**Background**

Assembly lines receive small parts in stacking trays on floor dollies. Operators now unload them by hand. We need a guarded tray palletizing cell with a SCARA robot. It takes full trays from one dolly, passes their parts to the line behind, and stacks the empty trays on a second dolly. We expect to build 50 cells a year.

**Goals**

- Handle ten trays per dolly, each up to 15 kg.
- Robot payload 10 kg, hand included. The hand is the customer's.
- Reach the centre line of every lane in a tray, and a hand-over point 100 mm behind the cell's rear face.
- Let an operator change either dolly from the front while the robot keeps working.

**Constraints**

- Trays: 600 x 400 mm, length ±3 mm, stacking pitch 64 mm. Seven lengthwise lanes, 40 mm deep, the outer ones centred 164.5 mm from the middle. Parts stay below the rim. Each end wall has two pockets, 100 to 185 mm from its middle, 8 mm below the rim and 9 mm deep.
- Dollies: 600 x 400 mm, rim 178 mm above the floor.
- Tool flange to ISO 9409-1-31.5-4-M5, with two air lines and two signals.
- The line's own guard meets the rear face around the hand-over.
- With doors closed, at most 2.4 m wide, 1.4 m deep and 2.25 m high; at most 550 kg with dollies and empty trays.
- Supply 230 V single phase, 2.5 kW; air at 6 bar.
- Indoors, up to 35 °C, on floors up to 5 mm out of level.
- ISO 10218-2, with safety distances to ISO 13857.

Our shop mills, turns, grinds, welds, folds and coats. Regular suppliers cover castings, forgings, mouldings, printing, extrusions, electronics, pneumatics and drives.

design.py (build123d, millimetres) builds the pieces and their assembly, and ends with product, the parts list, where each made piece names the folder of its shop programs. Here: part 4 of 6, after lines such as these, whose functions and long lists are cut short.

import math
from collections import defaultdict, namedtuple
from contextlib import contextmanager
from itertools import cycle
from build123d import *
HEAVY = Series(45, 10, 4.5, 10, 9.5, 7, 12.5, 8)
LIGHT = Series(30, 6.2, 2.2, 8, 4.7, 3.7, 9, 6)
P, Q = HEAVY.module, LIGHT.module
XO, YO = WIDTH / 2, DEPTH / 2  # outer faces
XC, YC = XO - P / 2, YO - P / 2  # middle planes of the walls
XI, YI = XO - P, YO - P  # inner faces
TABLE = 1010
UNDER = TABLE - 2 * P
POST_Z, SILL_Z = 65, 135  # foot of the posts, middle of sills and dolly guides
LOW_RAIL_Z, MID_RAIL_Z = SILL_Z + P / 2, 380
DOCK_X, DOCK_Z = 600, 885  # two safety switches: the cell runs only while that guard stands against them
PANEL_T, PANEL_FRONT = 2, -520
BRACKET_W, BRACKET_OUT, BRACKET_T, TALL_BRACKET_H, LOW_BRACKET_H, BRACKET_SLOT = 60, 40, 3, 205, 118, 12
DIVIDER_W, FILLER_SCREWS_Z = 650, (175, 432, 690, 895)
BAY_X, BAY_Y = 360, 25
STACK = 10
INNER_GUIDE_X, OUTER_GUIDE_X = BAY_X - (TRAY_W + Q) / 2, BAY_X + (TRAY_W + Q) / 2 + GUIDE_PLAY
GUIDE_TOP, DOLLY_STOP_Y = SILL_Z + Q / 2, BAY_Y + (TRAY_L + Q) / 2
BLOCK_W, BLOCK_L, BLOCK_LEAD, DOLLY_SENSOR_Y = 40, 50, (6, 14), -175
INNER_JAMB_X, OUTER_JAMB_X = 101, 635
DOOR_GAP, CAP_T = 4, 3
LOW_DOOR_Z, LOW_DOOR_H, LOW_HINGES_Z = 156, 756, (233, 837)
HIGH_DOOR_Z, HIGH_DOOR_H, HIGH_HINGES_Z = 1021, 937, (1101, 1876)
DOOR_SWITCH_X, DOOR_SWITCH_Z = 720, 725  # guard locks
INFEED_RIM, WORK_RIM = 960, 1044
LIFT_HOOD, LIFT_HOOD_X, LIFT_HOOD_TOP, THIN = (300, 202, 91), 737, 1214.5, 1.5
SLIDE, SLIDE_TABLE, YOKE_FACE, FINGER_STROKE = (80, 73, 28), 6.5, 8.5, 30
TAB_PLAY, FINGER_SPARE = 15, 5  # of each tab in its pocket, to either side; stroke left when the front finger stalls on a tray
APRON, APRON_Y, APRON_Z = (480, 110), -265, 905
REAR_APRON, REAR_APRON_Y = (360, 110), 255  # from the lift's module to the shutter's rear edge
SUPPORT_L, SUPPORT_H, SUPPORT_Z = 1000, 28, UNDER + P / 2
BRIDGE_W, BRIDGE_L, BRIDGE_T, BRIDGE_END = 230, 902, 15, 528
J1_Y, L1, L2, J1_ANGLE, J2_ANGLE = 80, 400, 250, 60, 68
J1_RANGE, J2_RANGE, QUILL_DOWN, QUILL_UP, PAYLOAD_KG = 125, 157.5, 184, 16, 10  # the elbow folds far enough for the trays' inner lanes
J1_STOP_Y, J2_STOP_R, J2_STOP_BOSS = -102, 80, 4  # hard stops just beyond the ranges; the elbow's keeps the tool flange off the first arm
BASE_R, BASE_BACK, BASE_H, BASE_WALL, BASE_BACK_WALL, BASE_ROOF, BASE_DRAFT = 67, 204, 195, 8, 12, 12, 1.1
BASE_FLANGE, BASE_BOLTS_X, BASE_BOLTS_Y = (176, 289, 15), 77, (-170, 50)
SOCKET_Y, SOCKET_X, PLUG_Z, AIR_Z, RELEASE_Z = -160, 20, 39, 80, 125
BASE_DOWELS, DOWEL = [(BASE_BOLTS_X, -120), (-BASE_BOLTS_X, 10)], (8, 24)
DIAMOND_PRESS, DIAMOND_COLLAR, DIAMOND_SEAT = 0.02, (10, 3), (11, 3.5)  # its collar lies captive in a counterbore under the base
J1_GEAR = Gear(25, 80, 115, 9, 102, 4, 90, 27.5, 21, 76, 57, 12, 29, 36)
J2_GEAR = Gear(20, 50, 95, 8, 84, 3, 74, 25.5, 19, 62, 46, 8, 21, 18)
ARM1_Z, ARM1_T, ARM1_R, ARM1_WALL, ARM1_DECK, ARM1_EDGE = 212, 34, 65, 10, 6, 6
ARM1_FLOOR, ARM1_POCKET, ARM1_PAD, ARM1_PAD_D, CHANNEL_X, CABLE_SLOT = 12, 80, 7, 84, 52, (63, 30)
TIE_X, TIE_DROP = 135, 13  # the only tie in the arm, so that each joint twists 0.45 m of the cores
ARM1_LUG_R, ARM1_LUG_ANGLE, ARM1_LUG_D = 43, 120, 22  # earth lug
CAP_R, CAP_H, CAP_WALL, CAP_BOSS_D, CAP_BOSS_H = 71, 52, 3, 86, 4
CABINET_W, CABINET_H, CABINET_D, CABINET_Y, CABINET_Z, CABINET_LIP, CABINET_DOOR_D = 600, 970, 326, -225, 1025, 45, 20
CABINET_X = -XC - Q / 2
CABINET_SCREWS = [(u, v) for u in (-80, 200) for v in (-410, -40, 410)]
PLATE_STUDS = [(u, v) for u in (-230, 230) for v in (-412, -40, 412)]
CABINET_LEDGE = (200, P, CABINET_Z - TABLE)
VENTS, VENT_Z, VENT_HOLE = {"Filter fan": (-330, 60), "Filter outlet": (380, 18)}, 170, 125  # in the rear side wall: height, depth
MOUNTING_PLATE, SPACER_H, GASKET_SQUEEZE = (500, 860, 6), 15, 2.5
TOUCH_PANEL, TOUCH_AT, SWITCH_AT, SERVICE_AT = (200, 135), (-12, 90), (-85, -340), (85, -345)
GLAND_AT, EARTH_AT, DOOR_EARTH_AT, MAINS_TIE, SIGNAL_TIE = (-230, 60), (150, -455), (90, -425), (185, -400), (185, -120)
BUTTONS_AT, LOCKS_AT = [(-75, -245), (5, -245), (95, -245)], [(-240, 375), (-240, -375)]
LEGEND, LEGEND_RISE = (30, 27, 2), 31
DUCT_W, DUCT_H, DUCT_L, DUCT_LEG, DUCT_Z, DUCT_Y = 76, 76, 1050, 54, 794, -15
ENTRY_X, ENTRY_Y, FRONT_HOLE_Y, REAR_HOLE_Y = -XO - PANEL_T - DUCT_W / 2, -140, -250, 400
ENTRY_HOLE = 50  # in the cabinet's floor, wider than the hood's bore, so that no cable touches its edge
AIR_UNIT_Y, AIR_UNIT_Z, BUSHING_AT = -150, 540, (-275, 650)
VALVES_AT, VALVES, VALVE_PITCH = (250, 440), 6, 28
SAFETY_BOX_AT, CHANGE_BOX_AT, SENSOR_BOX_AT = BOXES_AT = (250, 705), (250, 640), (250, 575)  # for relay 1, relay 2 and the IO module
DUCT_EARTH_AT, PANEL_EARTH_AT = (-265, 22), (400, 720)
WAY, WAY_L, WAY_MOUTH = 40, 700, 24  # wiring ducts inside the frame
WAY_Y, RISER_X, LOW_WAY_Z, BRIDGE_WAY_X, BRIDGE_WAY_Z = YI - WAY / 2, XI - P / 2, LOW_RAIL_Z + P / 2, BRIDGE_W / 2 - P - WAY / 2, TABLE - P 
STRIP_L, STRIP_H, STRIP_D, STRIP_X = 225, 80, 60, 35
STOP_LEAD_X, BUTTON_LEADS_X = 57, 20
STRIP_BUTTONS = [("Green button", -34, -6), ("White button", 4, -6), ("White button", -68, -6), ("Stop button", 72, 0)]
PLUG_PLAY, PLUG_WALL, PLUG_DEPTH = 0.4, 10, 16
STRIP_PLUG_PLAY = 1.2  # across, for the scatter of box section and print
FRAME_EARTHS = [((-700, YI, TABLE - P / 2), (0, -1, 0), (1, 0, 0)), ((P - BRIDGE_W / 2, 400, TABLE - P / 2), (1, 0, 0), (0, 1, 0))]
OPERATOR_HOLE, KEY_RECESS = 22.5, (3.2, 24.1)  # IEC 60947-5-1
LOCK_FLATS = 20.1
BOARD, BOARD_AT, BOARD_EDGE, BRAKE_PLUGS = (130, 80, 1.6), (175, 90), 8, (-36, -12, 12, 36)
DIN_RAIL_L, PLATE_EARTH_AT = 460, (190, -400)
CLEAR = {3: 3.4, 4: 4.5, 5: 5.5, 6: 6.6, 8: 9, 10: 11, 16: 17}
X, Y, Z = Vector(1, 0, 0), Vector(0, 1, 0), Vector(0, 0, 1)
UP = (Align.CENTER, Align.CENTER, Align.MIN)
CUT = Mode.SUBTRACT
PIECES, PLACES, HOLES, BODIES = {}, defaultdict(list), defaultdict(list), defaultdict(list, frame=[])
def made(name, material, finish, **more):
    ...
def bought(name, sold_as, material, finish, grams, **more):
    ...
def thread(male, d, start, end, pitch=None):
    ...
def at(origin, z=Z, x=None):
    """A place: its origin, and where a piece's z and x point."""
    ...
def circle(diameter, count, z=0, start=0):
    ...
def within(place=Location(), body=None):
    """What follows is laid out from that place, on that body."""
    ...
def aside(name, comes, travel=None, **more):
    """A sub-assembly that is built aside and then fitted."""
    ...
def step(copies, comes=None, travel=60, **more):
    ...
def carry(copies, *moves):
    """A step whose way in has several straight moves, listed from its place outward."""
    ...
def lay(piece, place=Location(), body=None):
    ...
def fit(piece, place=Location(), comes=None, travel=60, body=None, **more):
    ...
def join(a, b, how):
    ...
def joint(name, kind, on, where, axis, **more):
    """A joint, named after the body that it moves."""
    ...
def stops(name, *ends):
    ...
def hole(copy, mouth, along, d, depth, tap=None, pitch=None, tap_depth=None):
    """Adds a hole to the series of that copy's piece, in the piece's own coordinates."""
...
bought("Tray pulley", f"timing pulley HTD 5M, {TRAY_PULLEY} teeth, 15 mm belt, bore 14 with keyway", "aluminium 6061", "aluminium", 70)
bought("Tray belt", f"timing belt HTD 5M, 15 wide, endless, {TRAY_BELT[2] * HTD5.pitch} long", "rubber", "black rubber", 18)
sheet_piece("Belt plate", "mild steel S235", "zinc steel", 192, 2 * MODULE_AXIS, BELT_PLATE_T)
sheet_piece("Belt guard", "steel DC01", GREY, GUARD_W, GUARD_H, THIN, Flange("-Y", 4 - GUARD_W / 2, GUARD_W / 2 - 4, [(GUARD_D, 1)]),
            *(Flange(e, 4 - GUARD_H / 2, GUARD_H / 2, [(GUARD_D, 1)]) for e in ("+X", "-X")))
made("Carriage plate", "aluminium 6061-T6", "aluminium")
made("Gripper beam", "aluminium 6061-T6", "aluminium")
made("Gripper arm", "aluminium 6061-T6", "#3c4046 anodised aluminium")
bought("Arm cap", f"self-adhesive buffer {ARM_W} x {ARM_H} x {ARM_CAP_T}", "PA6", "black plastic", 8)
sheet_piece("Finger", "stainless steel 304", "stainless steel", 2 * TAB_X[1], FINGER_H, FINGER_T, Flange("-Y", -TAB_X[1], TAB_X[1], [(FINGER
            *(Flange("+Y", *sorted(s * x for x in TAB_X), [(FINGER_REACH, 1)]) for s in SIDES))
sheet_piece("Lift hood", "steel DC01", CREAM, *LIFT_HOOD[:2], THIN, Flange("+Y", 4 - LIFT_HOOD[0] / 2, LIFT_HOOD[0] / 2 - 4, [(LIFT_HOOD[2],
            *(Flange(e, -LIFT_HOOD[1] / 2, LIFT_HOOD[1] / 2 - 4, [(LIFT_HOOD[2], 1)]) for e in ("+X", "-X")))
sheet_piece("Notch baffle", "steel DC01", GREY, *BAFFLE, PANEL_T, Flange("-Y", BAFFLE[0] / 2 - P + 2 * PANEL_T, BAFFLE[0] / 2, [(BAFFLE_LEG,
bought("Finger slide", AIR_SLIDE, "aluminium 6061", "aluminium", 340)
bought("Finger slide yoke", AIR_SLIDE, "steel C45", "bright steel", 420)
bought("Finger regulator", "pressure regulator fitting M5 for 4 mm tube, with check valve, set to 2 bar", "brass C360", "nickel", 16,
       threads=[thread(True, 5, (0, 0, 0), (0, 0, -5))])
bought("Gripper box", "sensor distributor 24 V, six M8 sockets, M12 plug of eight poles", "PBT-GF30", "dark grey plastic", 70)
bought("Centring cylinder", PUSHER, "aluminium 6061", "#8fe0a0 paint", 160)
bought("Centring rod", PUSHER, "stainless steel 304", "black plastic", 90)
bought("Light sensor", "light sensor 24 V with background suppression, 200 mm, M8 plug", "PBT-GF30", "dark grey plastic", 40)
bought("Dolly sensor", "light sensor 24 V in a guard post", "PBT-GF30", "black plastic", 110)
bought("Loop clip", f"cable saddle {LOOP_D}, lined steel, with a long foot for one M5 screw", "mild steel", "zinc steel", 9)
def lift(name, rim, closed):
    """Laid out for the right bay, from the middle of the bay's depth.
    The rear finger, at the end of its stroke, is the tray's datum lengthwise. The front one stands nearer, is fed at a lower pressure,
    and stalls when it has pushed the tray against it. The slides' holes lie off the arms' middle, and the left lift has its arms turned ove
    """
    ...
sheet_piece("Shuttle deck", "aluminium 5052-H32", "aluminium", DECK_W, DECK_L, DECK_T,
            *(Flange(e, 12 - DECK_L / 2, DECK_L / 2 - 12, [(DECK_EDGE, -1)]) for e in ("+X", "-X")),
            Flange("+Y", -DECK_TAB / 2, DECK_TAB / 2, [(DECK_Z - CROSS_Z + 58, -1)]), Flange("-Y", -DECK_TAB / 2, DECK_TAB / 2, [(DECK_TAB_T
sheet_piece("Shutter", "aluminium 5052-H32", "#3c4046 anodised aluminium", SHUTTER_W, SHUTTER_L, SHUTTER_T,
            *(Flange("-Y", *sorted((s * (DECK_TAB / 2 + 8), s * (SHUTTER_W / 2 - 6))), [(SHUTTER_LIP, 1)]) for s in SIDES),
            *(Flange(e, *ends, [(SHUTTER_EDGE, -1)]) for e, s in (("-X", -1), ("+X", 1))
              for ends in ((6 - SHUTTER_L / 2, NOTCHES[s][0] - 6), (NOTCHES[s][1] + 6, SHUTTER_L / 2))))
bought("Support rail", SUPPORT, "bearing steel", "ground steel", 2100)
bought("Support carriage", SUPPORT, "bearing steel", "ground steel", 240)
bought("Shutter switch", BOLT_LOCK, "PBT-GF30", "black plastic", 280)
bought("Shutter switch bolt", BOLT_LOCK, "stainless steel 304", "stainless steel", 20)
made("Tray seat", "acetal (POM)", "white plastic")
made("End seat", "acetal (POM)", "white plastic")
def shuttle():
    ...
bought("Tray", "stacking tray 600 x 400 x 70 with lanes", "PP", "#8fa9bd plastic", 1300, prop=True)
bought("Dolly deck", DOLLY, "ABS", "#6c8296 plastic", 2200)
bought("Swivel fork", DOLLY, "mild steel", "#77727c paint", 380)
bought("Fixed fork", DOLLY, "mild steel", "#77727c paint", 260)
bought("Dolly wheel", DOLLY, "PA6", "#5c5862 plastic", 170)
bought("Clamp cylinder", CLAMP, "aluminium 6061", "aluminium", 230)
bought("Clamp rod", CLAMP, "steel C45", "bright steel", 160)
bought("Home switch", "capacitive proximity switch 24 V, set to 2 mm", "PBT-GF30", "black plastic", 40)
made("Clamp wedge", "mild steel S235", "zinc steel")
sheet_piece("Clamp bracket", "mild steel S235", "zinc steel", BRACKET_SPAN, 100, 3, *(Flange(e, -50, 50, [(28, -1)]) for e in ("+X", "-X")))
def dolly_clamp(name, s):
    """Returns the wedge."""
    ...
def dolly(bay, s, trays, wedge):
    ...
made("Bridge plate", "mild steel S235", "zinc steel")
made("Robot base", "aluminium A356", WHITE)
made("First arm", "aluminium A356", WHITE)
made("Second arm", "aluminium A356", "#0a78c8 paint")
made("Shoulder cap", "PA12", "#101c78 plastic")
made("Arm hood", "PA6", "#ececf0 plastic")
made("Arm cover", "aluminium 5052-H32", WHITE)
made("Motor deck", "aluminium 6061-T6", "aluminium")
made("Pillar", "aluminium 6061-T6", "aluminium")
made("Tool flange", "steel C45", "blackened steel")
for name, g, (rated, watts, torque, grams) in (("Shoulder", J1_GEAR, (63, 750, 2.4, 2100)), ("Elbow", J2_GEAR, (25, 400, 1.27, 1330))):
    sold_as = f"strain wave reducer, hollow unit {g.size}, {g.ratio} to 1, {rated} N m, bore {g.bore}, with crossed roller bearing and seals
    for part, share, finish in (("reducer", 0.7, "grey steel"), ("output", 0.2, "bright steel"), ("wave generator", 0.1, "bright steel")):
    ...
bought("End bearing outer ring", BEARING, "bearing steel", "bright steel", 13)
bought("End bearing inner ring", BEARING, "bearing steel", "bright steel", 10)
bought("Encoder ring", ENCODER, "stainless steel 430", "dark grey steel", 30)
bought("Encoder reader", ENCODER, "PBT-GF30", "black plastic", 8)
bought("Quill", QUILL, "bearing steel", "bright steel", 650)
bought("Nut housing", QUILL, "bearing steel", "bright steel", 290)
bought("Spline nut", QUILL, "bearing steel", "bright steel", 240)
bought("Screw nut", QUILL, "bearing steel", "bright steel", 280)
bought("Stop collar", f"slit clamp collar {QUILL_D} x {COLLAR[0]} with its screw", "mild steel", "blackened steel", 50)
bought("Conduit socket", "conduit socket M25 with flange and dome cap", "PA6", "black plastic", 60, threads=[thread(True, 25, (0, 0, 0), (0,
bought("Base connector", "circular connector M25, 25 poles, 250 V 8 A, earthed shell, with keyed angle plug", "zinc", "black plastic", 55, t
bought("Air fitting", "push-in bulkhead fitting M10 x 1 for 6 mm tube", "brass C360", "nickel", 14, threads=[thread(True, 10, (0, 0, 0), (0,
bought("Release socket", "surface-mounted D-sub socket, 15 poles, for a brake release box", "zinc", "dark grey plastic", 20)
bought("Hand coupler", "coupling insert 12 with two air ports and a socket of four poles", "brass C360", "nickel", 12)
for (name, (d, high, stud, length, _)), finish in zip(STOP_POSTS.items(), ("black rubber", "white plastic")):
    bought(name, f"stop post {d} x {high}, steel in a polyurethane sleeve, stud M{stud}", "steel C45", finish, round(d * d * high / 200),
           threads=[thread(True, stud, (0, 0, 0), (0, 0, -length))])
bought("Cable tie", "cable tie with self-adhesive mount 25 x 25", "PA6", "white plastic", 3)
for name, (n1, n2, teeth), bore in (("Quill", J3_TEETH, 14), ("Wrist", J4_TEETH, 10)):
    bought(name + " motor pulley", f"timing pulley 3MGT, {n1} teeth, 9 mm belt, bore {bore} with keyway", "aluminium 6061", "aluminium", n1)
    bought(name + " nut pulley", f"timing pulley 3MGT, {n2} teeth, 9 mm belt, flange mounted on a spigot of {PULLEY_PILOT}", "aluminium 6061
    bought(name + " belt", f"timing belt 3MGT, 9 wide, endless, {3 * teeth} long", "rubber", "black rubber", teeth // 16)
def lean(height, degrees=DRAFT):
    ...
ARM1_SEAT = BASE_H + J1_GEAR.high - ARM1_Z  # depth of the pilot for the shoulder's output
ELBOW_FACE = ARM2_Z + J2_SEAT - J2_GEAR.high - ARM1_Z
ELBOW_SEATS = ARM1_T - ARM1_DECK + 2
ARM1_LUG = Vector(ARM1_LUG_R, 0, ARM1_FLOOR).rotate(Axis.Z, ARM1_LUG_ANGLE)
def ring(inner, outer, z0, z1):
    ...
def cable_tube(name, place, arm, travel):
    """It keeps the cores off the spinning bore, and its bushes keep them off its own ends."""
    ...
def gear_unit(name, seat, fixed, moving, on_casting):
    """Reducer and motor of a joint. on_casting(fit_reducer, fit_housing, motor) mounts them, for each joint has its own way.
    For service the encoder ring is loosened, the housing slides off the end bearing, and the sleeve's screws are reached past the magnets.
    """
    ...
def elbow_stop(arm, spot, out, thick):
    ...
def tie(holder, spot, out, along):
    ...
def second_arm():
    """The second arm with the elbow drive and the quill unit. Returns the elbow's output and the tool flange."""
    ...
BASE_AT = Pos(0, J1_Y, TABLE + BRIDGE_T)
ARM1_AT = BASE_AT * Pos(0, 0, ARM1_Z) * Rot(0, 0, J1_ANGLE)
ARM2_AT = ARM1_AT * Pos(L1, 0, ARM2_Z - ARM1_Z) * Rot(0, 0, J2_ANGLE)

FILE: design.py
def robot():
    def on_casting(fit_reducer, fit_housing, motor):
        g = J1_GEAR
        with aside("shoulder drive", Z, 130):
            reducer, output, generator, magnets = fit_reducer()
            housing, stator = fit_housing()
            with within(motor):
                screws("ISO4762", 3, 12, circle(83.4, 6, 7), Z, [(housing, 7)], reducer)
        screws("ISO4762", g.screw, 20, circle(g.circle, 12, BASE_H + g.thick), Z, [(reducer, g.thick)], base, through=BASE_ROOF)
        return reducer, output, generator, magnets, stator

    plate = fit("Bridge plate", BASE_AT * Pos(0, 0, -BRIDGE_T), Z)
    spots = [((s * (BRIDGE_W - P) / 2, y, TABLE), Y, HEAVY) for s in SIDES for y in (-330, -190, 230, 460)]
    for spot, _, _ in spots:
        hole(plate, Vector(spot) + Z * BRIDGE_T, -Z, 11, 6.5)
    slot_screws("ISO4762", 6, spots, Z, [(plate, BRIDGE_T - 6.5)])
    with within(BASE_AT):
        # The round dowel places the base. The diamond pin only clocks it: its lands stand square to the line between the two
        between = Vector(BASE_DOWELS[1]) - Vector(BASE_DOWELS[0])
        hole(plate, BASE_DOWELS[1], -Z, *DIAMOND_SEAT)
        for pin, (x, y) in zip(("Dowel", "Diamond pin"), BASE_DOWELS):
            hole(plate, (x, y, 0), -Z, DOWEL[0], BRIDGE_T)
            join(fit(pin, at((x, y, -DOWEL[1] / 2), Z, between), Z, 20), plate, "press")
    with aside("robot", [Z * 60, -Y * 200, Z * 950]):
        with within(BASE_AT):
            base = fit("Robot base")
            tapped(base, (0, SOCKET_Y, BASE_H), -Z, 25, through=BASE_ROOF, pitch=1.5)
            fit("Conduit socket", Pos(0, SOCKET_Y, BASE_H), Z, 20)
            for x, y in BASE_DOWELS:
                hole(base, (x, y, 0), Z, DOWEL[0], BASE_FLANGE[2])
            hole(base, (0, J1_STOP_Y, BASE_H), -Z, CLEAR[16], BASE_ROOF)
            fit("Shoulder stop", Pos(0, J1_STOP_Y, BASE_H), Z, 40)
            fit("Nut M16", at((0, J1_STOP_Y, BASE_H - BASE_ROOF), -Z), -Z, 200)
            out = (-Y).rotate(Axis.X, -BASE_DRAFT)
            for piece, d, pitch, z in (("Base connector", 25, 1.5, PLUG_Z), ("Air fitting", 10, 1, AIR_Z)):
                for s in SIDES:
                    mouth = (s * SOCKET_X, lean(z, BASE_DRAFT) - BASE_BACK, z)
                    tapped(base, mouth, -out, d, through=BASE_BACK_WALL + 1, pitch=pitch)
                    fit(piece, at(mouth, out), out, 25)
            with within(at((0, lean(RELEASE_Z, BASE_DRAFT) - BASE_BACK, RELEASE_Z), out)):
                hole(base, (0, 0, 0), -Z, 6, BASE_BACK_WALL + 1)
                socket = fit("Release socket", comes=Z, travel=20)
                screws("ISO7380", 3, 8, [(s * 16.5, 0, 2) for s in SIDES], Z, [(socket, 2)], base)
            shoulder = gear_unit("Shoulder", Pos(0, 0, BASE_H), "frame", "shoulder", on_casting)
            joint("shoulder", "hinge", "frame", (0, 0, BASE_H), Z, range=[90 - J1_ANGLE - J1_RANGE, 90 - J1_ANGLE + J1_RANGE])
        with within(ARM1_AT, "shoulder"):
            arm = fit("First arm", comes=Z, travel=40)
            screws("ISO4762", 4, 14, circle(J1_GEAR.out_circle, J1_GEAR.outs, ARM1_FLOOR, 15), Z, [(arm, ARM1_FLOOR - ARM1_SEAT)], shoulder)
            elbow_stop(arm, (L1 - J2_STOP_R, 0, ARM1_T), Z, ARM1_DECK + J2_STOP_BOSS)
            lug = fit("Earth lug", at(ARM1_LUG, Z, -X.rotate(Axis.Z, ARM1_LUG_ANGLE)), Z, 40)
            screws("ISO7380", 5, 8, [ARM1_LUG + Z * 2], Z, [(lug, 2)], arm, travel=40)
            cable_tube("Shoulder", at((0, 0, ARM1_FLOOR), -Z), arm, 180)
        with within(ARM2_AT, "elbow"), aside("second arm", Z, 60):
            elbow, flange = second_arm()
            joint("elbow", "hinge", "shoulder", (0, 0, 0), Z, range=[-J2_RANGE - J2_ANGLE, J2_RANGE - J2_ANGLE])
        with within(ARM1_AT, "shoulder"):
            seats = [p + X * L1 for p in circle(J2_GEAR.out_circle, J2_GEAR.outs, ELBOW_SEATS)]
            screws("ISO4762", 4, 16, seats, -Z, [(arm, ELBOW_FACE - ELBOW_SEATS)], elbow)
            cable_tube("Elbow", Pos(L1, 0, ELBOW_SEATS), arm, 170)
            tie(arm, (TIE_X, 0, ARM1_T - ARM1_DECK), -Z, X)
            cover = fit("Arm cover", Pos(0, 0, -THIN), -Z, 10)
            seats = [(x, s * (ARM1_R - ARM1_WALL / 2), -THIN) for x in (100, 250, L1) for s in SIDES]
            screws("ISO7380", 3, 8, seats, -Z, [(cover, THIN)], arm)
            cap = fit("Shoulder cap", Pos(0, 0, ARM1_T), Z, 60)
            screws("ISO7380", 3, 10, circle(ARM1_POCKET + 14, 3, ARM1_T + CAP_WALL, 60), Z, [(cap, CAP_WALL)], arm)
    with within(BASE_AT):
        seats = [(s * BASE_BOLTS_X, y, BASE_FLANGE[2]) for s in SIDES for y in BASE_BOLTS_Y]
        screws("ISO4762", 10, 25, seats, Z, [(base, BASE_FLANGE[2])], plate, through=BRIDGE_T)
    return flange


# ======================================================================================================================
# Control cabinet. Its own frame: x runs toward the front of the cell, y up, z out of the door; the back is z = 0.
# ======================================================================================================================
CABINET_AT = at((CABINET_X, CABINET_Y, CABINET_Z + CABINET_H / 2), -X, -Y)
SHELL_H, DOOR_Z = CABINET_H - 2 * THIN, CABINET_D + 2 + CABINET_DOOR_D
PIN_X, PIN_Z = CABINET_W / 2 - 7, DOOR_Z - 7  # concealed hinges
PLATE_Z = THIN + SPACER_H + MOUNTING_PLATE[2]
sheet_piece("Cabinet shell", "steel DC01", CREAM, CABINET_W, SHELL_H, THIN,
            *(Flange(e, -SHELL_H / 2, SHELL_H / 2, [(CABINET_D, 1), (CABINET_LIP, 1)]) for e in ("+X", "-X")))
for name in ("Cabinet roof", "Cabinet floor"):
    sheet_piece(name, "steel DC01", CREAM, CABINET_W, CABINET_D, THIN,
                Flange("+Y", CABINET_LIP + 0.5 - CABINET_W / 2, CABINET_W / 2 - CABINET_LIP - 0.5, [(CABINET_LIP, 1)]))
sheet_piece("Cabinet door", "steel DC01", CREAM, CABINET_W, CABINET_H, THIN,
            *(Flange(e, 4 - h / 2, h / 2 - 4, [(CABINET_DOOR_D, 1)]) for e, h in (("+X", CABINET_H), ("-X", CABINET_H), ("+Y", CABINET_W), ("-Y", CABINET_W))))
sheet_piece("Mounting plate", "aluminium 5052-H32", "aluminium", *MOUNTING_PLATE)
sheet_piece("Duct", "steel DC01", GREY, DUCT_L, DUCT_H - 2 * THIN, THIN, *(Flange(e, -DUCT_L / 2, DUCT_L / 2, [(DUCT_LEG, 1)]) for e in ("+Y", "-Y")))
sheet_piece("Duct lid", "steel DC01", GREY, DUCT_L, DUCT_H, THIN, *(Flange(e, -DUCT_L / 2, DUCT_L / 2, [(DUCT_W - DUCT_LEG + 12, 1)]) for e in ("+Y", "-Y")))
made("Cabinet ledge", "aluminium 6061-T6", "aluminium")
made("Duct plug", "PA12", "#4a4a4a plastic")
made("Button strip", "aluminium 6063-T6", "#e4e6dc paint")
made("Strip plug", "PA12", "#3a3a34 plastic")
made("Strip gland plug", "PA12", "#3a3a34 plastic")
PIECES["Plug screw"] = {"bought": "TAPPING 2.9x9.5", "finish": "zinc steel"}
made("Brake board", "FR4", "green")
STRIP_WALL = 2


def cabinet_lid(name):
    with BuildPart() as lid:
        fold(name)
        if name == "Cabinet floor":
            rod(ENTRY_HOLE, (ENTRY_Y - CABINET_Y, CABINET_X - ENTRY_X - CABINET_D / 2, 0), Z, THIN, CUT)
        drill(name)
    return lid.part


def make_cabinet_shell():
    with BuildPart() as shell:
        fold("Cabinet shell")
        for v, _ in VENTS.values():
            extrude(Plane.YZ * Pos(v, VENT_Z) * rounded(VENT_HOLE, VENT_HOLE, 3), amount=CABINET_W, dir=-X, mode=CUT)
        drill("Cabinet shell")
    return shell.part


def make_cabinet_ledge():
    with BuildPart() as ledge:
        Box(*CABINET_LEDGE, align=UP)
        drill("Cabinet ledge")
    return ledge.part


def make_cabinet_door():
    """Its outer face is z = 0, and x is turned round."""
    with BuildPart() as door_leaf:
        fold("Cabinet door")
        pad(TOUCH_PANEL[0] - 29, TOUCH_PANEL[1] - 29, 2, 0, THIN, (-TOUCH_AT[0], TOUCH_AT[1]), CUT)
        for name, (u, v) in DOOR_OPERATORS:
            if name in KEYED:
                block(-u - KEY_RECESS[0] / 2, -u + KEY_RECESS[0] / 2, v, v + KEY_RECESS[1] - OPERATOR_HOLE / 2, 0, THIN, CUT)
        for u, v in LOCKS_AT:
            with BuildSketch(Pos(-u, v)):
                Circle(OPERATOR_HOLE / 2)
                Rectangle(LOCK_FLATS, 2 * OPERATOR_HOLE, mode=Mode.INTERSECT)
            extrude(amount=THIN, mode=CUT)
        drill("Cabinet door")
    return door_leaf.part


def duct_half(name, side):
    """Both halves are notched in their upper leg, under the cabinet's cable entry."""
    with BuildPart() as half:
        fold(name)
        extrude(Plane.XZ * Pos(DUCT_Y - ENTRY_Y + 70, DUCT_W / 2 + 20) * rounded(200, 80, 12), amount=DUCT_H, dir=Y * side, mode=CUT)
        drill(name)
    return half.part


def make_duct():
    return duct_half("Duct", 1)


def make_duct_lid():
    return duct_half("Duct lid", -1)


def plug(name, w, h, wall, across=PLUG_PLAY):
    """Its upper and lower walls are thick, for the screws."""
    with BuildPart() as cap:
        pad(w, h, 3, 0, 3)
        pad(w - 2 * wall - across, h - 2 * wall - PLUG_PLAY, 4, -PLUG_DEPTH, 0)
        pad(w - 2 * wall - 6, h - 2 * (wall + PLUG_WALL), 2, -PLUG_DEPTH, 0, mode=CUT)
        drill(name)
    return cap.part


def make_duct_plug():
    return plug("Duct plug", DUCT_W, DUCT_H - 2 * THIN, THIN)


def make_strip_plug():
    return plug("Strip plug", STRIP_D, STRIP_H, STRIP_WALL, STRIP_PLUG_PLAY)


def make_strip_gland_plug():
    return plug("Strip gland plug", STRIP_D, STRIP_H, STRIP_WALL, STRIP_PLUG_PLAY)


def make_plug_screw():
    with BuildPart() as screw:
        turned([(0, -9.5), (0.6, -9.5), (2.9, -7.2), (2.9, 0), (5.5, 0), (5.5, 1.4), (3.6, 2.4), (0, 2.4)])
        for x, y in ((1.4, 0.3), (0.3, 1.4)):
            block(-x, x, -y, y, 1, 2.4, CUT)
    return screw.part


def plug_screw(cap, seat, out, layers, depth=PLUG_WALL):
    """It forms its own thread in the plug or sheet."""
    for copy, thickness in layers:
        hole(copy, seat, -out, CLEAR[3], thickness)
        seat -= out * thickness
    hole(cap, seat, -out, 2.3, depth)
    fit("Plug screw", at(seat + out * sum(t for _, t in layers), out), out, 15)


def make_button_strip():
    with BuildPart() as tube:
        pad(STRIP_D, STRIP_H, 3, 0, STRIP_L)
        pad(STRIP_D - 2 * STRIP_WALL, STRIP_H - 2 * STRIP_WALL, 1, 0, STRIP_L, mode=CUT)
        drill("Button strip")
    return tube.part


def make_brake_board():
    with BuildPart() as board:
        Box(*BOARD, align=UP)
        drill("Brake board")
    return board.part


# ---- Units in the cabinet: width, height, depth, grams, finish, as sold. Screwed ones have a tab above and below.
SCREWED = {
    "Servo drive": (56, 160, 170, 1100, "dark grey plastic", "servo drive 230 V single phase, 750 W, 5 A, 15 A peak, safe torque off, dynamic brake, DC link terminals, 24 V logic, fieldbus"),
    "Controller": (190, 170, 150, 2800, "light grey paint", "robot and tray controller for seven axes, 24 V 40 W, Ethernet fieldbus"),
    "Mains filter": (60, 150, 60, 600, "zinc steel", "mains filter 250 V 25 A"),
    "Braking resistor": (40, 170, 30, 350, "aluminium", "braking resistor 50 ohm 100 W with thermal switch"),
}
CLIPPED = {
    "Power supply": (60, 124, 115, 700, "aluminium", "DIN rail power supply 230 V to 24 V 10 A"),
    "Safety relay": (45, 100, 112, 330, "yellow plastic", "programmable safety relay 24 V, eight two-channel inputs, standstill input, ten outputs with off-delay, three of them contacts for 2 A, fieldbus"),
    "Contactor": (45, 72, 85, 290, "grey plastic", "contactor 25 A, coil 24 V, with mirror contact"),
    "IO module": (90, 100, 70, 260, "light grey plastic", "fieldbus module 24 V, 32 inputs, 16 outputs"),
    "Fuse module": (36, 90, 70, 160, "light grey plastic", "electronic fuse module 24 V, eight channels of 2 A"),
    "Circuit breaker": (72, 85, 70, 480, "white plastic", "circuit breaker 230 V C25, two poles, with residual-current trip 30 mA, type B"),
    "Control breaker": (35, 85, 70, 220, "white plastic", "circuit breaker 230 V C4, two poles"),
    "Mains terminals": (27, 60, 48, 70, "grey plastic", "three feed-through terminals 6 mm2, 41 A: live, neutral and a green and yellow one for earth"),
    "Earth bar": (54, 60, 40, 130, "#9acd32 plastic", "earth bar for the DIN rail, brass, 18 ways to 6 mm2"),
    "Terminal row": (180, 56, 46, 520, "grey plastic", "row of 30 two-level spring terminals 2.5 mm2 with earth terminals"),
    "Encoder battery": (22.5, 85, 70, 90, "dark grey plastic", "encoder battery unit 3.6 V 8 Ah for the DIN rail, with fuse and blocking diode"),
}
for name, (*_, grams, finish, sold_as) in (SCREWED | CLIPPED).items():
    bought(name, sold_as, "aluminium and electronics" if name in SCREWED else "PA6 V0", finish, grams)
bought("DIN rail", f"top-hat rail EN 60715 35 x 7.5, {DIN_RAIL_L} long", "galvanised steel DX51D", "zinc steel", 150)
bought("Plate spacer", f"weld-on shoulder stud 16 x {SPACER_H} with M8 x 16, for mounting plates", "mild steel", "copper", 30,
       threads=[thread(True, 8, (0, 0, SPACER_H), (0, 0, SPACER_H + 16))])
bought("Filter fan", f"filter fan 24 V 4 W, 100 m3/h, for a cut-out of {VENT_HOLE}", "ABS V0", "light grey plastic", 450)
bought("Filter outlet", f"outlet filter for a cut-out of {VENT_HOLE}", "ABS V0", "light grey plastic", 160)
bought("Legend plate", "self-adhesive legend plate {} x {}".format(*LEGEND), "ABS", "#9c9c90 plastic", 2)
CABINET_HINGE, LOCK = "concealed weld-on cabinet hinge, 90 degrees", "quarter-turn cabinet lock M22, double bit"
bought("Cabinet hinge bracket", CABINET_HINGE, "mild steel", CREAM, 90)
bought("Cabinet hinge eye", CABINET_HINGE, "mild steel", CREAM, 8)
bought("Door gasket", "self-adhesive hollow gasket frame 8 x 23", "rubber EPDM", "black rubber", 90)
M22 = [thread(True, 22, (0, 0, 0), (0, 0, -14), 1.5)]
bought("Lock barrel", LOCK, "zinc", "chrome", 35, threads=M22)
bought("Lock tongue", LOCK, "mild steel", "zinc steel", 25)
OPERATORS = {  # body's finish, head's finish, as sold
    "Main switch": ("yellow plastic", "#c8402a plastic", "main switch 230 V 25 A, two poles, lockable, centre mounting 22"),
    "Stop button": ("yellow plastic", "#c8281e plastic", "emergency stop button 22, two opening contacts 24 V"),
    "Key switch": ("chrome", "black plastic", "key selector switch 22, 24 V"),
    "White button": ("chrome", "white plastic", "lit push button 22, white, 24 V"),
    "Green button": ("chrome", "#4f9a5c plastic", "lit push button 22, green, 24 V"),
    "Service socket": ("black plastic", "#34343a plastic", "service socket RJ45 with flap, centre mounting 22"),
}
KEYED = ("Main switch", "Key switch", "Service socket")  # a lug in the panel's key recess keeps these from turning
DOOR_OPERATORS = list(zip(("Main switch", "Service socket", "Key switch", "Key switch", "White button"), (SWITCH_AT, SERVICE_AT, *BUTTONS_AT)))
for name, (body_finish, head_finish, sold_as) in OPERATORS.items():
    bought(name, sold_as, "PA6 V0", body_finish, 45, threads=M22)
    bought(name + " head", sold_as, "PA6", head_finish, 1 if "button 22, " in sold_as and name != "Stop button" else 2 if name == "Key switch" else 25)
TOUCH = "touch panel 5.7 inch, 24 V 8 W"
bought("Touch panel", TOUCH, "PC-ABS V0", "#e6e8ea plastic", 650)
bought("Touch screen", TOUCH, "glass", "#8fbac4 plastic", 60)
bought("Cable gland", "cable gland M25 x 1.5", "PA6", "light grey plastic", 18, threads=[thread(True, 25, (0, 0, 0), (0, 0, -9), 1.5)])
ENTRY = "cable entry hood 40 with flange and strain relief"
bought("Entry flange", ENTRY, "aluminium A380", "#6c7274 paint", 260)
bought("Entry hood", ENTRY, "PA6", "#b4c4d8 plastic", 120)
AIR_UNIT = "air service unit G1/4, 10 bar, 24 V"
for name, material, finish, grams in (("Air unit", "aluminium A380", "#e2e2dc paint", 800), ("Air valve knob", "PA6", "#5a96d2 plastic", 25),
                                      ("Regulator knob", "PA6", "#5a6070 plastic", 30), ("Filter bowl", "PC", "#8c8c90 plastic", 70)):
    bought(name, AIR_UNIT, material, finish, grams)
PIECES["Filter bowl"]["threads"] = [thread(True, 36, (0, -28, 36), (0, -20, 36), 1.5)]
bought("Pressure gauge", "pressure gauge 40, 10 bar, back port M10 x 1", "ABS", "#5a5654 plastic", 50, threads=[thread(True, 10, (0, 0, 0), (0, 0, -8), 1)])
bought("Wall bushing", "wall bushing M25 with flange, for tubes and leads", "PA6", "black plastic", 60, threads=[thread(True, 25, (0, 0, 0), (0, 0, -10), 1.5)])
bought("Valve terminal", "valve terminal, six 5/2 valves 24 V 1 W, one with a regulator, G1/8, multipole plug", "aluminium A380", "#c8ccd0 paint", 950)
bought("Sensor box", "sensor distributor 24 V, ten M12 sockets of eight poles, plug of 25 poles", "PBT-GF30", "dark grey plastic", 260)
bought("Wiring duct", f"wiring duct {WAY} x {WAY} with retaining lips, {WAY_L} long", "PVC", "#a4a5a6 plastic", 280)
bought("Wall grommet", "rubber grommet for a 50 hole, bore 42", "rubber EPDM", "black rubber", 14)
bought("Hole plug", "snap-in hole plug 10.5", "PA6", "grey plastic", 0.4)
bought("Lead bush", f"cable bush 10 x 7 x {P + 5}", "PA6", "black plastic", 2)
bought("Earth lug", "ring lug M5 for earth, with a toothed washer that cuts through the anodising", "brass C260", "copper", 4)
bought("Earth stud", "flanged weld stud M6 with ring lug, toothed lock washer and nut, for earth", "mild steel", "copper", 9)


def make_cabinet_unit(name):
    w, h, deep = (SCREWED | CLIPPED)[name][:3]
    with BuildPart() as unit:
        if name in SCREWED:
            pad(w, h, 2, 0, deep)
            pad(min(w, 40), h + 28, 3, 0, 2)
        else:
            pad(w, h, 2, 5, 0.7 * deep)
            pad(w, 45, 2, 0.7 * deep, deep)
            block(-w, w, -17.5, 17.5, 0, 7.5, CUT)
            for s in SIDES:  # hooks under the rail's rims
                block(-w / 2 + 2, w / 2 - 2, s * 16.9, s * 19, 5, 6.5)
        for y in (-h / 2, h / 2 - 16) if name in SCREWED else ():  # keyed sockets
            block(-9, 9, y + 2, y + 14, deep, deep + 8)
        drill(name)
    return unit.part


def make_din_rail():
    half = [(12.5, 1), (12.5, 7.5), (17.5, 7.5), (17.5, 6.5), (13.5, 6.5), (13.5, 0)]
    with BuildPart() as rail:
        extrude(outline(half + [(-y, z) for y, z in half[::-1]], Plane.YZ), amount=DIN_RAIL_L / 2, both=True)
        drill("DIN rail")
    return rail.part


def make_plate_spacer():
    with BuildPart() as stud:
        turned([(0, 0), (16, 0), (16, SPACER_H), (8, SPACER_H), (8, SPACER_H + 15), (6, SPACER_H + 16), (0, SPACER_H + 16)])
    return stud.part


def make_vent(name):
    """The wall's outer face is z = 0. Mat and impeller are left out."""
    deep = VENTS[name][1]
    with BuildPart() as vent:
        pad(150, 150, 5, 0, 3)
        pad(VENT_HOLE - 1, VENT_HOLE - 1, 4, -deep, 18)
        with Locations((0, 0, -deep)), GridLocations(0, 14, 1, 8):
            Box(VENT_HOLE - 17, 9, deep + 18, align=UP, mode=CUT)
        drill(name)
    return vent.part


def make_legend_plate():
    with BuildPart() as legend:
        pad(*LEGEND[:2], 2, 0, LEGEND[2])
    return legend.part


def make_wiring_duct():
    """Its base lies on z = 0."""
    with BuildPart() as channel:
        block(-WAY_L / 2, WAY_L / 2, -WAY / 2, WAY / 2, 0, WAY)
        block(-WAY_L / 2, WAY_L / 2, 2 - WAY / 2, WAY / 2 - 2, 2, WAY - 2, CUT)
        block(-WAY_L / 2, WAY_L / 2, -WAY_MOUTH / 2, WAY_MOUTH / 2, 2, WAY, CUT)
        drill("Wiring duct")
    return channel.part


def make_cabinet_hinge_bracket():
    """The pin is the z axis; x points at the cabinet's lip, y toward the door's middle."""
    lip = PIN_Z - CABINET_D
    with BuildPart() as bracket:
        extrude(outline([(-3, -3), (3, -3), (3, 3), (7 - THIN, 6), (7 - THIN, 17), (lip, 17), (lip, 28), (lip - 3, 28), (lip - 3, 23), (-3, 23)]), amount=-40)
        disc(5, 0, 18)
    return bracket.part


def make_cabinet_hinge_eye():
    with BuildPart() as eye:
        block(THIN - 7, 0, -4, 4, 0, 20)
        disc(9, 0, 20)
        disc(5.1, 0, 18.5, CUT)
    return eye.part


def make_door_gasket():
    """Drawn at its free height, into the door and the cabinet's lip; its hollow is left out."""
    with BuildPart() as gasket:
        pad(CABINET_W - 73, CABINET_H - 73, 12, -GASKET_SQUEEZE / 2, DOOR_Z - THIN - CABINET_D + GASKET_SQUEEZE / 2)
        pad(CABINET_W - 89, CABINET_H - 89, 4, -GASKET_SQUEEZE, DOOR_Z, mode=CUT)
    return gasket.part


def make_lock_barrel():
    low = CABINET_D - THIN - DOOR_Z
    with BuildPart() as barrel:
        turned([(14.1, 4), (26, 4), (28, 0), (22, 0), (22, low), (10.1, low), (10.1, -4), (14.1, -4)])
        for s in SIDES:
            block(s * (LOCK_FLATS - 0.1) / 2, s * 12, -12, 12, low, 0, CUT)
        block(-9, -6, 4, 6, low - 3, low)  # the tongue's stops
        block(4, 6, -9, -6, low - 3, low)
    return barrel.part


def make_lock_tongue():
    """Locked, it points along -x behind the cabinet's lip. Its sloping wing draws the door onto the gasket."""
    low = CABINET_D - THIN - DOOR_Z
    with BuildPart() as tongue:
        turned([(0, low - 3), (10, low - 3), (10, -4), (5, -4), (5, 3), (0, 3)])
        block(-20, 0, -4, 4, low - 3, low)
        extrude(outline([(4, low), (12, low - 3.5), (12, low - 6.5), (4, low - 3)], Plane.YZ.offset(-20)), amount=8, dir=X)
    return tongue.part


def make_operator(name):
    """The panel's face is z = 0."""
    with BuildPart() as body:
        disc(22, -14, 0)
        pad(14, 14, 2, -40, -14)  # the contact block, which clips on behind the nut
        if name in KEYED:
            block(0.1 - KEY_RECESS[0] / 2, KEY_RECESS[0] / 2 - 0.1, 0, KEY_RECESS[1] - OPERATOR_HOLE / 2 - 0.2, 0.1 - THIN, 0)
        if name == "Main switch":
            pad(76, 76, 5, 0, 8)
            disc(66, 8, 28)
        elif name == "Stop button":
            pad(72, 76, 4, 0, 3)
            disc(34, 3, 16)
        elif name == "Service socket":
            pad(62, 76, 6, 0, 18)
        else:
            turned([(0, 0), (30, 0), (30, 7), (27, 10), (0, 10)])
    return body.part


def make_operator_head(name):
    with BuildPart() as head:
        if name == "Main switch":
            disc(50, 28, 36)
            pad(60, 16, 6, 36, 56)
        elif name == "Stop button":
            turned([(0, 16), (28, 16), (28, 22), (46, 24), (46, 32), (36, 38), (0, 39)])
        elif name == "Service socket":
            pad(52, 62, 6, 18, 25)
        else:
            disc(22, 10, 12)
            if name == "Key switch":
                pad(3, 24, 1, 12, 34)
    return head.part


def make_touch_panel():
    with BuildPart() as panel:
        pad(*TOUCH_PANEL, 5, 0, 9)
        pad(TOUCH_PANEL[0] - 30, TOUCH_PANEL[1] - 30, 2, -44, 0)
        block(-60, 60, -45, 45, 7, 9, CUT)
        drill("Touch panel")
    return panel.part


def make_touch_screen():
    with BuildPart() as screen:
        block(-60, 60, -45, 45, 7, 8.5)
    return screen.part


def make_cable_gland():
    with BuildPart() as gland:
        hexagon(29, 0, 5)
        turned([(0, -9), (25, -9), (25, 8), (28, 8), (28, 20), (19, 28), (0, 28)])
        disc(12, -9, 28, CUT)
    return gland.part

def make_entry_flange():
    with BuildPart() as flange:
        pad(110, 60, 6, 0, 5)
        pad(76, 60, 6, 5, 90)
        disc(40, 0, 90, CUT)
        drill("Entry flange")
    return flange.part


def make_entry_hood():
    with BuildPart() as hood:
        pad(70, 54, 10, 90, 150)
        turned([(0, 150), (54, 150), (46, 160), (46, 172), (0, 172)])
        disc(40, 90, 172, CUT)
    return hood.part


def make_air_unit():
    """The wall is z = 0; the air passes from -x to +x."""
    with BuildPart() as unit:
        pad(230, 30, 3, 0, 4)
        for x in (-65, 0, 65):
            pad(60, 56, 5, 4, 66, (x, 0))
        rod(24, (-105, 0, 38), X, 210)
        rod(11.4, (-105, 0, 38), X, 14, CUT)  # G1/4 inlet
        rod(30, (65, 28, 22), Y, 40)  # coil of the dump valve
        rod(22, (65, -28, 36), -Y, 45)  # silencer
        for spot in ((-65, 28, 46), (0, 28, 36)):  # spindles of the knobs
            rod(10.04, spot, Y, 12)
        drill("Air unit")
    return unit.part


def make_air_valve_knob():
    with BuildPart() as knob:
        rod(44, (-65, 28, 46), Y, 42)
        block(-67, -63, 70, 100, 36, 44)
        rod(10, (-65, 28, 46), Y, 13, CUT)
    return knob.part


def make_regulator_knob():
    with BuildPart() as knob:
        rod(42, (0, 28, 36), Y, 52)
        fillet(knob.faces().sort_by(Axis.Y)[-1].edges(), 5)
        rod(10, (0, 28, 36), Y, 13, CUT)
    return knob.part


def make_filter_bowl():
    with BuildPart() as bowl:
        rod(44, (0, -28, 36), -Y, 72)
        fillet(bowl.faces().sort_by(Axis.Y)[0].edges(), 12)
        rod(12, (0, -100, 36), -Y, 22)
        rod(36, (0, -28, 36), Y, 8)
    return bowl.part


def make_pressure_gauge():
    with BuildPart() as gauge:
        turned([(0, -8), (10, -8), (10, 0), (14, 0), (14, 10), (40, 10), (40, 34), (34, 34), (34, 32), (0, 32)])
    return gauge.part


def make_wall_bushing():
    with BuildPart() as bushing:
        turned([(19, -10), (25, -10), (25, 0), (74, 0), (74, 10), (56, 14), (56, 24), (42, 26), (42, 44), (30, 44), (19, 20)])
    return bushing.part


VALVES_X = [(k - (VALVES - 1) / 2) * VALVE_PITCH for k in range(VALVES)]
VALVES_END = VALVES * VALVE_PITCH / 2 + 4


def make_valve_terminal():
    with BuildPart() as terminal:
        pad(2 * VALVES_END + 30, 90, 3, 0, 6)
        block(-VALVES_END, VALVES_END, -45, 45, 6, 24)
        for x in VALVES_X:
            pad(20, 84, 2, 24, 46, (x, 0))
            rod(9, (x, -45, 15), -Y, 10)
        drill("Valve terminal")
    return terminal.part


def make_sensor_box():
    with BuildPart() as box:
        pad(150, 54, 3, 0, 6)
        pad(120, 54, 3, 6, 22)
        for x in range(-48, 49, 24):
            for y in (-13, 13):
                rod(12, (x, y, 22), Z, 6)
        drill("Sensor box")
    return box.part


def make_wall_grommet():
    with BuildPart() as grommet:
        turned([(42, -3), (56, -3), (56, 0), (50, 0), (50, PANEL_T + THIN), (56, PANEL_T + THIN), (56, PANEL_T + THIN + 3), (42, PANEL_T + THIN + 3)])
    return grommet.part


def make_lead_bush():
    return ring(7, 9.9, 0, P + 5)


def make_earth_stud():
    with BuildPart() as stud:
        disc(16, 0, 1)
        disc(12, 1, 3)
        block(0, 18, -3, 3, 2, 3)
        hexagon(10, 3, 8)
        disc(6, 8, 12)
    return stud.part


def make_earth_lug():
    with BuildPart() as lug:
        disc(16, 0, 2)
        block(0, 22, -3, 3, 1, 2)
        drill("Earth lug")
    return lug.part


def make_hole_plug():
    with BuildPart() as cap:
        turned([(8.4, 0), (8.4, -6), (9.6, -6), (11.2, -2.6), (10.4, -2.1), (10.4, 0), (14, 0), (12, 1.5), (0, 1.5), (0, 0)])
        block(-1, 1, -7, 7, -6, 0, CUT)
    return cap.part


def operator(name, panel, where, thick, nut_path=None):
    """A 22 mm device in a panel whose face is z = 0."""
    hole(panel, where, -Z, OPERATOR_HOLE, thick)
    step([lay(name, Pos(*where)), lay(name + " head", Pos(*where))], Z, 45)
    nut = lay("Panel nut M22", at(Vector(where) - Z * thick, -Z))
    carry([nut], *nut_path) if nut_path else step([nut], -Z, 45)


UNITS = {}  # copy: its place on the mounting plate


def cabinet():
    """It stands on a ledge and has screws of its own; the mounting plate hangs on studs, and comes out by itself."""
    middle = sum(UPRIGHTS_Y) / 2
    ledge = fit("Cabinet ledge", at((-XC, middle, TABLE), Z, Y), Z)
    slot_screws("ISO7380", 6, [((-XC, middle + y, TABLE), Y, HEAVY) for y in (-70, 70)], Z, [(ledge, CABINET_LEDGE[2])])
    with within(CABINET_AT):
        with aside("cabinet body", Z, 100):
            shell = fit("Cabinet shell")
            lids = [fit(name, at((0, s * CABINET_H / 2, CABINET_D / 2), -Y * s, X * s), Y * s) for name, s in (("Cabinet floor", -1), ("Cabinet roof", 1))]
            floor = -CABINET_H / 2
            with within(at((CABINET_Y - ENTRY_Y, floor, CABINET_X - ENTRY_X), -Y, X)):
                parts = [lay("Entry flange"), lay("Entry hood")]
                step(parts, Z)
                screws("ISO7380", 4, 6, [(x, 0, -THIN) for x in (-46, 46)], -Z, [(lids[0], THIN)], parts[0], through=5)
            with within(at((GLAND_AT[0], floor, GLAND_AT[1]), -Y, X)):
                hole(lids[0], (0, 0, 0), -Z, 25.5, THIN)
                fit("Cable gland", comes=Z, travel=20)  # mains
                fit("Panel nut M25", at((0, 0, -THIN), -Z), -Z, 20)
            hinges = [at((PIN_X, y, PIN_Z), Y, -Z) for y in (-360, 360)]
            brackets = [fit("Cabinet hinge bracket", place, Z) for place in hinges]
            earth = lay("Earth stud", Pos(*EARTH_AT, THIN))
            carry([earth], Z * 40, Y * 100)
            join(earth, shell, "weld")
            studs = [fit("Plate spacer", Pos(u, v, THIN), Z) for u, v in PLATE_STUDS]
            for part in lids + brackets + studs:
                join(shell, part, "weld")
        slot_screws("ISO7380", 5, [((u, v, 0), Y, LIGHT) for u, v in CABINET_SCREWS], Z, [(shell, THIN)], early=2, travel=360)
        with aside("mounting plate", Z, 360):
            plate, t = fit("Mounting plate", Pos(0, 0, THIN + SPACER_H)), MOUNTING_PLATE[2]
            with within(Pos(0, 0, PLATE_Z)):
                for name, u, v in [("Servo drive", 70 * k, 295) for k in range(-3, 4)] + [("Controller", -135, 90), ("Mains filter", 10, 90), ("Braking resistor", 80, 90)]:
                    unit, reach = fit(name, Pos(u, v, 0), Z), SCREWED[name][1] / 2 + 7
                    UNITS[unit] = u, v
                    screws("ISO4762", 4, 8, [(u, v + s * reach, 2) for s in SIDES], Z, [(unit, 2)], plate, through=t)
                seats = [Vector(BOARD_AT[0] + j * (BOARD[0] / 2 - 5), BOARD_AT[1] + k * (BOARD[1] / 2 - 5), 0) for j in SIDES for k in SIDES]
                standoffs(3, 10, [Pos(*p) for p in seats], plate, t)
                board = fit("Brake board", Pos(*BOARD_AT, 10), Z)
                for p in seats:
                    hole(board, p + Z * 10, Z, 3.2, BOARD[2])
                screws("ISO4762", 3, 6, [p + Z * (10 + BOARD[2]) for p in seats], Z, [(None, BOARD[2])])
                rows = {-140: ["Power supply", "Safety relay", "Safety relay", "Contactor", "Contactor", "IO module", "Fuse module"],
                        -330: ["Mains terminals", "Circuit breaker", "Control breaker", "Terminal row", "Encoder battery", "Earth bar"]}
                for v, names in rows.items():
                    rail, u = fit("DIN rail", Pos(0, v, 0), Z), 18 - DIN_RAIL_L / 2
                    screws("ISO7380", 4, 6, [(s * (DIN_RAIL_L / 2 - 8), v, 1) for s in SIDES], Z, [(rail, 1)], plate, through=t)
                    for name in names:
                        w = CLIPPED[name][0]
                        unit = fit(name, Pos(u + w / 2, v, 0), Z, 30)
                        join(unit, rail, "snap")
                        UNITS[unit] = u + w / 2, v
                        u += w + 6
                lug = fit("Earth lug", Pos(*PLATE_EARTH_AT) * Rot(0, 0, 180), Z, 20)
                screws("ISO7380", 5, 8, [(*PLATE_EARTH_AT, 2)], Z, [(lug, 2)], plate, through=t)
        for u, v in PLATE_STUDS:
            hole(plate, (u, v, PLATE_Z), -Z, CLEAR[8], t)
        step([lay("Nut M8", Pos(u, v, PLATE_Z)) for u, v in PLATE_STUDS], Z, 360)
        for name, (v, deep) in VENTS.items():
            with within(at((-CABINET_W / 2, v, VENT_Z), -X, Z)):
                vent = fit(name, comes=Z, travel=deep + 20)
                for p in (Vector(j * 69, k * 69, 3) for j in SIDES for k in SIDES):
                    plug_screw(shell, p, Z, [(vent, 3)], THIN)
        with within(Pos(0, 0, DOOR_Z), "cabinet door"):
            with aside("cabinet door", [Y * 20, X * 5.5, Z * 100]):
                leaf = fit("Cabinet door", at((0, 0, 0), -Z, -X))
                eyes = [fit("Cabinet hinge eye", Pos(0, 0, -DOOR_Z) * place, -Z, 30) for place in hinges]
                for part in eyes + [fit("Earth stud", at((*DOOR_EARTH_AT, -THIN), -Z), -Z)]:
                    join(part, leaf, "weld")
                gasket = fit("Door gasket", Pos(0, 0, CABINET_D - DOOR_Z), -Z, 30)
                join(gasket, leaf, "glue")
                for where in (MAINS_TIE, SIGNAL_TIE):
                    tie(leaf, (*where, -THIN), -Z, X)
                panel = [lay("Touch panel", Pos(*TOUCH_AT)), lay("Touch screen", Pos(*TOUCH_AT))]
                step(panel, Z)
                join(*panel, "glue")
                corners = [(TOUCH_AT[0] + j * (TOUCH_PANEL[0] / 2 - 8), TOUCH_AT[1] + k * (TOUCH_PANEL[1] / 2 - 8), -THIN) for j in SIDES for k in SIDES]
                screws("ISO4762", 3, 6, corners, -Z, [(leaf, THIN)], panel[0])
                for name, where in DOOR_OPERATORS:
                    operator(name, leaf, (*where, 0), THIN)
                for u, v in BUTTONS_AT:
                    join(fit("Legend plate", Pos(u, v + LEGEND_RISE), Z, 10), leaf, "glue")
                for where, name in zip(LOCKS_AT, ("upper lock", "lower lock")):
                    with within(Pos(*where)):
                        barrel = fit("Lock barrel", comes=Z, travel=35)
                        fit("Panel nut M22", at((0, 0, -THIN), -Z), -Z, 35)
                        tongue = fit("Lock tongue", comes=-Z, travel=40, body=name)
                        joint(name, "hinge", "cabinet door", (0, 0, 0), Z, range=[0, 90], holds_by=[tongue, shell])
                        stops(name, (0, tongue, barrel), (90, tongue, barrel))
        joint("cabinet door", "hinge", "frame", (PIN_X, -360, PIN_Z), Y, range=[0, 90], holds_by="hand", after={"upper lock": 90, "lower lock": 90})
        stops("cabinet door", (0, gasket, shell), (90, leaf, brackets[0]))


def left_wall(panel):
    """What the left panel carries."""
    wall = lambda y, z: at((-XO - PANEL_T, y, z), -X, -Y)
    join(fit("Earth stud", at((-XO, *PANEL_EARTH_AT), X, -Z), X), panel, "weld")
    with within(wall(DUCT_Y, DUCT_Z)):
        with aside("duct", Z, 60):
            duct = fit("Duct")
            join(fit("Earth stud", Pos(*DUCT_EARTH_AT, THIN), Z), duct, "weld")
        bolts([Vector(x, 0, THIN) for x in (-370, 130, 470)], Z, [(duct, THIN), (panel, PANEL_T)])
        for y in (FRONT_HOLE_Y, REAR_HOLE_Y):
            way_in = Vector(DUCT_Y - y, 0, THIN)
            hole(duct, way_in, -Z, 50, THIN)
            hole(panel, way_in - Z * THIN, -Z, 50, PANEL_T)
            join(fit("Wall grommet", at(way_in, -Z), Z, 30), panel, "snap")
        plugs = [fit("Duct plug", at((s * DUCT_L / 2, 0, DUCT_W / 2), X * s, Z), X * s, 25) for s in SIDES]
        with aside("duct lid", Z, 40):
            lid = fit("Duct lid", at((0, 0, DUCT_W), -Z))
            join(fit("Earth stud", at((*DUCT_EARTH_AT, DUCT_W - THIN), -Z), -Z), lid, "weld")
        for s in SIDES:
            for k, cap in zip(SIDES, plugs):
                plug_screw(cap, Vector(k * (DUCT_L - PLUG_DEPTH) / 2, s * DUCT_H / 2, DUCT_LEG - 6), Y * s, [(lid, THIN), (duct, THIN)])
    with within(wall(AIR_UNIT_Y, AIR_UNIT_Z)):
        with aside("air unit", Z, 60):
            unit = fit("Air unit")
            for name in ("Air valve knob", "Regulator knob"):
                join(fit(name, comes=Y, travel=20), unit, "press")  # they come on the unit's spindles and turn with them
            tapped(unit, (0, -28, 36), Y, 36, 8, pitch=1.5)
            fit("Filter bowl", comes=-Y, travel=20)
            tapped(unit, (0, 12, 66), -Z, 10, 8, pitch=1)
            fit("Pressure gauge", Pos(0, 12, 66), Z, 20)
        screws("ISO4762", 4, 10, [(s * 65, 0, -PANEL_T) for s in SIDES], -Z, [(panel, PANEL_T)], unit)
    with within(wall(*BUSHING_AT)):
        hole(panel, (0, 0, 0), -Z, 25.5, PANEL_T)
        fit("Wall bushing", comes=Z, travel=20)
        fit("Panel nut M25", at((0, 0, -PANEL_T), -Z), -Z, 20)
    for name, (y, z), reach in [("Valve terminal", VALVES_AT, VALVES_END + 8)] + [("Sensor box", where, 68) for where in BOXES_AT]:
        with within(at((-XO, y, z), X, Y)):
            unit = fit(name, comes=Z, travel=30)
            screws("ISO7380", 4, 8, [(s * reach, 0, -PANEL_T) for s in SIDES], -Z, [(panel, PANEL_T)], unit, through=6)


def right_wall(panel):
    for z in (DUCT_Z, DUCT_Z - 30):  # the work lift's loop and motor cable
        tie(panel, (XO, 280, z), -X, Y)


def rear_wall():
    with aside("rear panel", Y, 60):
        rear = fit("Rear panel", at((0, YO, PANEL_Z), Y, -X))
        for s in SIDES:
            with within(at((s * DOCK_X, YO + PANEL_T, DOCK_Z), Y, X)):
                hole(rear, (0, 0, 0), -Z, 14, PANEL_T)
                switch = fit("Dock switch", comes=Z, travel=25)
                screws("ISO7380", 4, 8, [(k * 36, 0, -PANEL_T) for k in SIDES], -Z, [(rear, PANEL_T)], switch)
    spots = [((x, YO, z), X, HEAVY) for x in (-720, 0, 720) for z in (SILL_Z, MID_RAIL_Z + P / 2, SUPPORT_Z)]
    slot_screws("ISO7380", 5, spots, Y, [(rear, PANEL_T)], early=2)


def cable_ways():
    """Ducts on both rear posts, the rear rails and the bridge."""
    ducts = [((s * RISER_X, YI, (LOW_WAY_Z + SUPPORT_Z) / 2), -Y, Z, []) for s in SIDES] + [((BRIDGE_W / 2 - P, 30, BRIDGE_WAY_Z), -X, Y, [])]
    ducts += [((s * (WAY + WAY_L / 2), YI, z), -Y, X, [-Y * 80, Z * up, X * s * 900]) for s, z, up in ((-1, LOW_WAY_Z, 120), (1, LOW_WAY_Z, 120), (-1, SUPPORT_Z, -45))]
    for spot, out, along, moves in ducts:
        channel = lay("Wiring duct", at(spot, out, along))
        carry([channel], out * 20, *moves)
        slot_screws("ISO7380", 5, [(Vector(spot) + along * k * 200, along, HEAVY) for k in SIDES], out, [(channel, 2)], travel=WAY + 15)
    tie(bridge_rails[1], (BRIDGE_W / 2 - P, -430, BRIDGE_WAY_Z), -X, Y)
    for s in SIDES:
        tie(front_rail, (s * 270, -YI, BRIDGE_WAY_Z + 5), Y, X)
        for y in (300, 0, -300):
            tie(guides[s * INNER_GUIDE_X], (s * INNER_GUIDE_X, y, GUIDE_TOP), Z, Y)
        for y in (300, 0):
            tie(guides[s * OUTER_GUIDE_X], (s * (OUTER_GUIDE_X + Q / 2), y, SILL_Z), X * s, Y)
        for z in (300, 550):
            tie(jambs[s], (s * INNER_JAMB_X, Q / 2 - YC, z), Y, Z)


def button_strip():
    """On the front table rail; x runs along it, y up, z toward the operator."""
    with within(at((STRIP_X, -YO, TABLE - STRIP_H / 2), -Y, X)):
        high, rail = STRIP_H / 2 - P / 2, front_rail
        ways_in = [Vector(x - STRIP_X, high, 0) for x in (STOP_LEAD_X, BUTTON_LEADS_X)]
        for way_in in ways_in:
            hole(rail, way_in, -Z, 10, P)
            join(fit("Lead bush", Pos(*(way_in - Z * P)), Z), rail, "glue")
        with aside("button strip", Z, 40):
            strip = fit("Button strip", at((-STRIP_L / 2, 0, STRIP_D / 2), X, -Z))
            with within(Pos(0, 0, STRIP_D)):
                for name, x, y in STRIP_BUTTONS:
                    operator(name, strip, (x, y, 0), STRIP_WALL, [-Z * 40, X * math.copysign(150, x)])
        spots = [((x, high, 0), X, HEAVY) for _, x, _ in STRIP_BUTTONS[:3]]
        slot_screws("ISO7380", 5, spots, Z, [(strip, STRIP_WALL)])
        for (x, y, _), _, _ in spots:
            hole(strip, (x, y, STRIP_D), -Z, 10.5, STRIP_WALL)
            join(fit("Hole plug", Pos(x, y, STRIP_D), Z, 12), strip, "snap")
        for way_in in ways_in:
            hole(strip, way_in, Z, 10, STRIP_WALL)
        for s in SIDES:
            with within(at((s * STRIP_L / 2, 0, STRIP_D / 2), X * s, Z)):
                with aside(f"strip end {s}", Z, 25):
                    cap = fit("Strip plug" if s > 0 else "Strip gland plug")
                    if s < 0:
                        hole(cap, (0, 0, 3), -Z, 25.5, 3)
                        fit("Cable gland", Pos(0, 0, 3), Z, 20)
                        fit("Panel nut M25", at((0, 0, 0), -Z), -Z, 20)
            plug_screw(cap, Vector(s * (STRIP_L - PLUG_DEPTH) / 2, -STRIP_H / 2, STRIP_D / 2), -Y, [(strip, STRIP_WALL)])


# ======================================================================================================================
# The cell, in the order in which it is put together
# ======================================================================================================================
seats = shuttle()
divider()
bracket = fit("Low floor bracket", at((0, Q / 2 - YC, LOW_BRACKET_H / 2), Y, -X), Y, 40)
slot_screws("ISO7380", 5, [((0, Q / 2 - YC, z), Z, LIGHT) for z in (80, 104)], Y, [(bracket, BRACKET_T)])
cable_ways()
wedges = {}
for bay, s in (("infeed", -1), ("work", 1)):
    door_switch(bay + " door lock", (s * INNER_JAMB_X, Q / 2 - YC, DOOR_SWITCH_Z), X * s)
    sensor = fit("Dolly sensor", at((s * OUTER_GUIDE_X, DOLLY_SENSOR_Y, GUIDE_TOP), Z, Y), Z)
    slot_screws("ISO7380", 5, [((s * OUTER_GUIDE_X, DOLLY_SENSOR_Y + y, GUIDE_TOP), Y, LIGHT) for y in (-24, 24)], Z, [(sensor, 4)], travel=110)
    wedges[bay] = dolly_clamp(bay + " clamp", s)
    apron = fit("Side apron", at((s * XI, APRON_Y, APRON_Z), -X * s, -Y * s), -X * s)
    slot_screws("ISO7380", 5, [((s * XI, APRON_Y + y, SUPPORT_Z), Y, HEAVY) for y in (-160, 160)], -X * s, [(apron, PANEL_T)])
    apron = fit("Rear apron", at((s * XI, REAR_APRON_Y, APRON_Z), -X * s, -Y * s), -X * s)
    slot_screws("ISO7380", 5, [((s * XI, REAR_APRON_Y + y, SUPPORT_Z), Y, HEAVY) for y in (-100, 100)], -X * s, [(apron, PANEL_T)])
for spot, out, along in FRAME_EARTHS:
    lug = fit("Earth lug", at(spot, out, along), out, 20)
    slot_screws("ISO7380", 5, [(spot, along, HEAVY)], Vector(out), [(lug, 2)])
with within(Pos(0, BAY_Y, 0) * Rot(0, 0, 180)):
    lift("infeed lift", INFEED_RIM, False)
with within(Pos(0, BAY_Y, 0)):
    lift("work lift", WORK_RIM, True)
infeed_tray = fit("Tray", Pos(-BAY_X, BAY_Y, INFEED_RIM), Z, 200, "shuttle")
for seat in seats:
    join(infeed_tray, seat, "rests")
work_fingers = {"work lift front finger": FINGER_SPARE - FINGER_STROKE, "work lift rear finger": FINGER_STROKE}
work_tray = fit("Tray", Pos(BAY_X, BAY_Y, WORK_RIM), Z, 200, "work tray",
                aside={copy: [0, move, 0] for name, move in work_fingers.items() for copy in BODIES[name]})
fingers_open = {name: -abs(move) for name, move in work_fingers.items()}
joint("work tray", "slide", "work lift", (BAY_X, BAY_Y, WORK_RIM), Z, range=[0, 100], loose=True, after=fingers_open)
glaze("Rear pane", (0, YC, TABLE - HEAVY.depth), X, 1020)
tool_flange = robot()
roof_and_panes()
side_panel("Left panel", -1, left_wall)
side_panel("Right panel", 1, right_wall)
rear_wall()
for s in SIDES:
    filler = fit("Filler panel", at((s * (INNER_JAMB_X + Q + 1) / 2, -YC - Q / 2, (GUIDE_TOP + UNDER) / 2), Y * s, X * s) * Pos(0, 0, -PANEL_T * (s > 0)), -Y)
    slot_screws("ISO7380", 5, [((s * INNER_JAMB_X, -YC - Q / 2, z), Z, LIGHT) for z in FILLER_SCREWS_Z], -Y, [(filler, PANEL_T)])
cabinet()
button_strip()
dolly("infeed", -1, STACK, wedges["infeed"])
dolly("work", 1, 0, wedges["work"])
hinge_x = OUTER_JAMB_X - (Q + DOOR_GAP) / 2
door("infeed door", "Low", -hinge_x, 1, LOW_DOOR_Z, LOW_HINGES_Z)
door("work door", "Low", hinge_x, -1, LOW_DOOR_Z, LOW_HINGES_Z)
door("upper door", "High", (Q + DOOR_GAP) / 2, 1, HIGH_DOOR_Z, HIGH_HINGES_Z)
drill_keyways()

for name, piece in PIECES.items():  # bought units list their tapped holes
    taps = [thread(False, h.tap, h.at, h.at + h.along * h.tap_depth, h.pitch) for h in HOLES[name] if h.tap]
    if taps and "bought" in piece:
        piece["threads"] = piece.get("threads", []) + taps
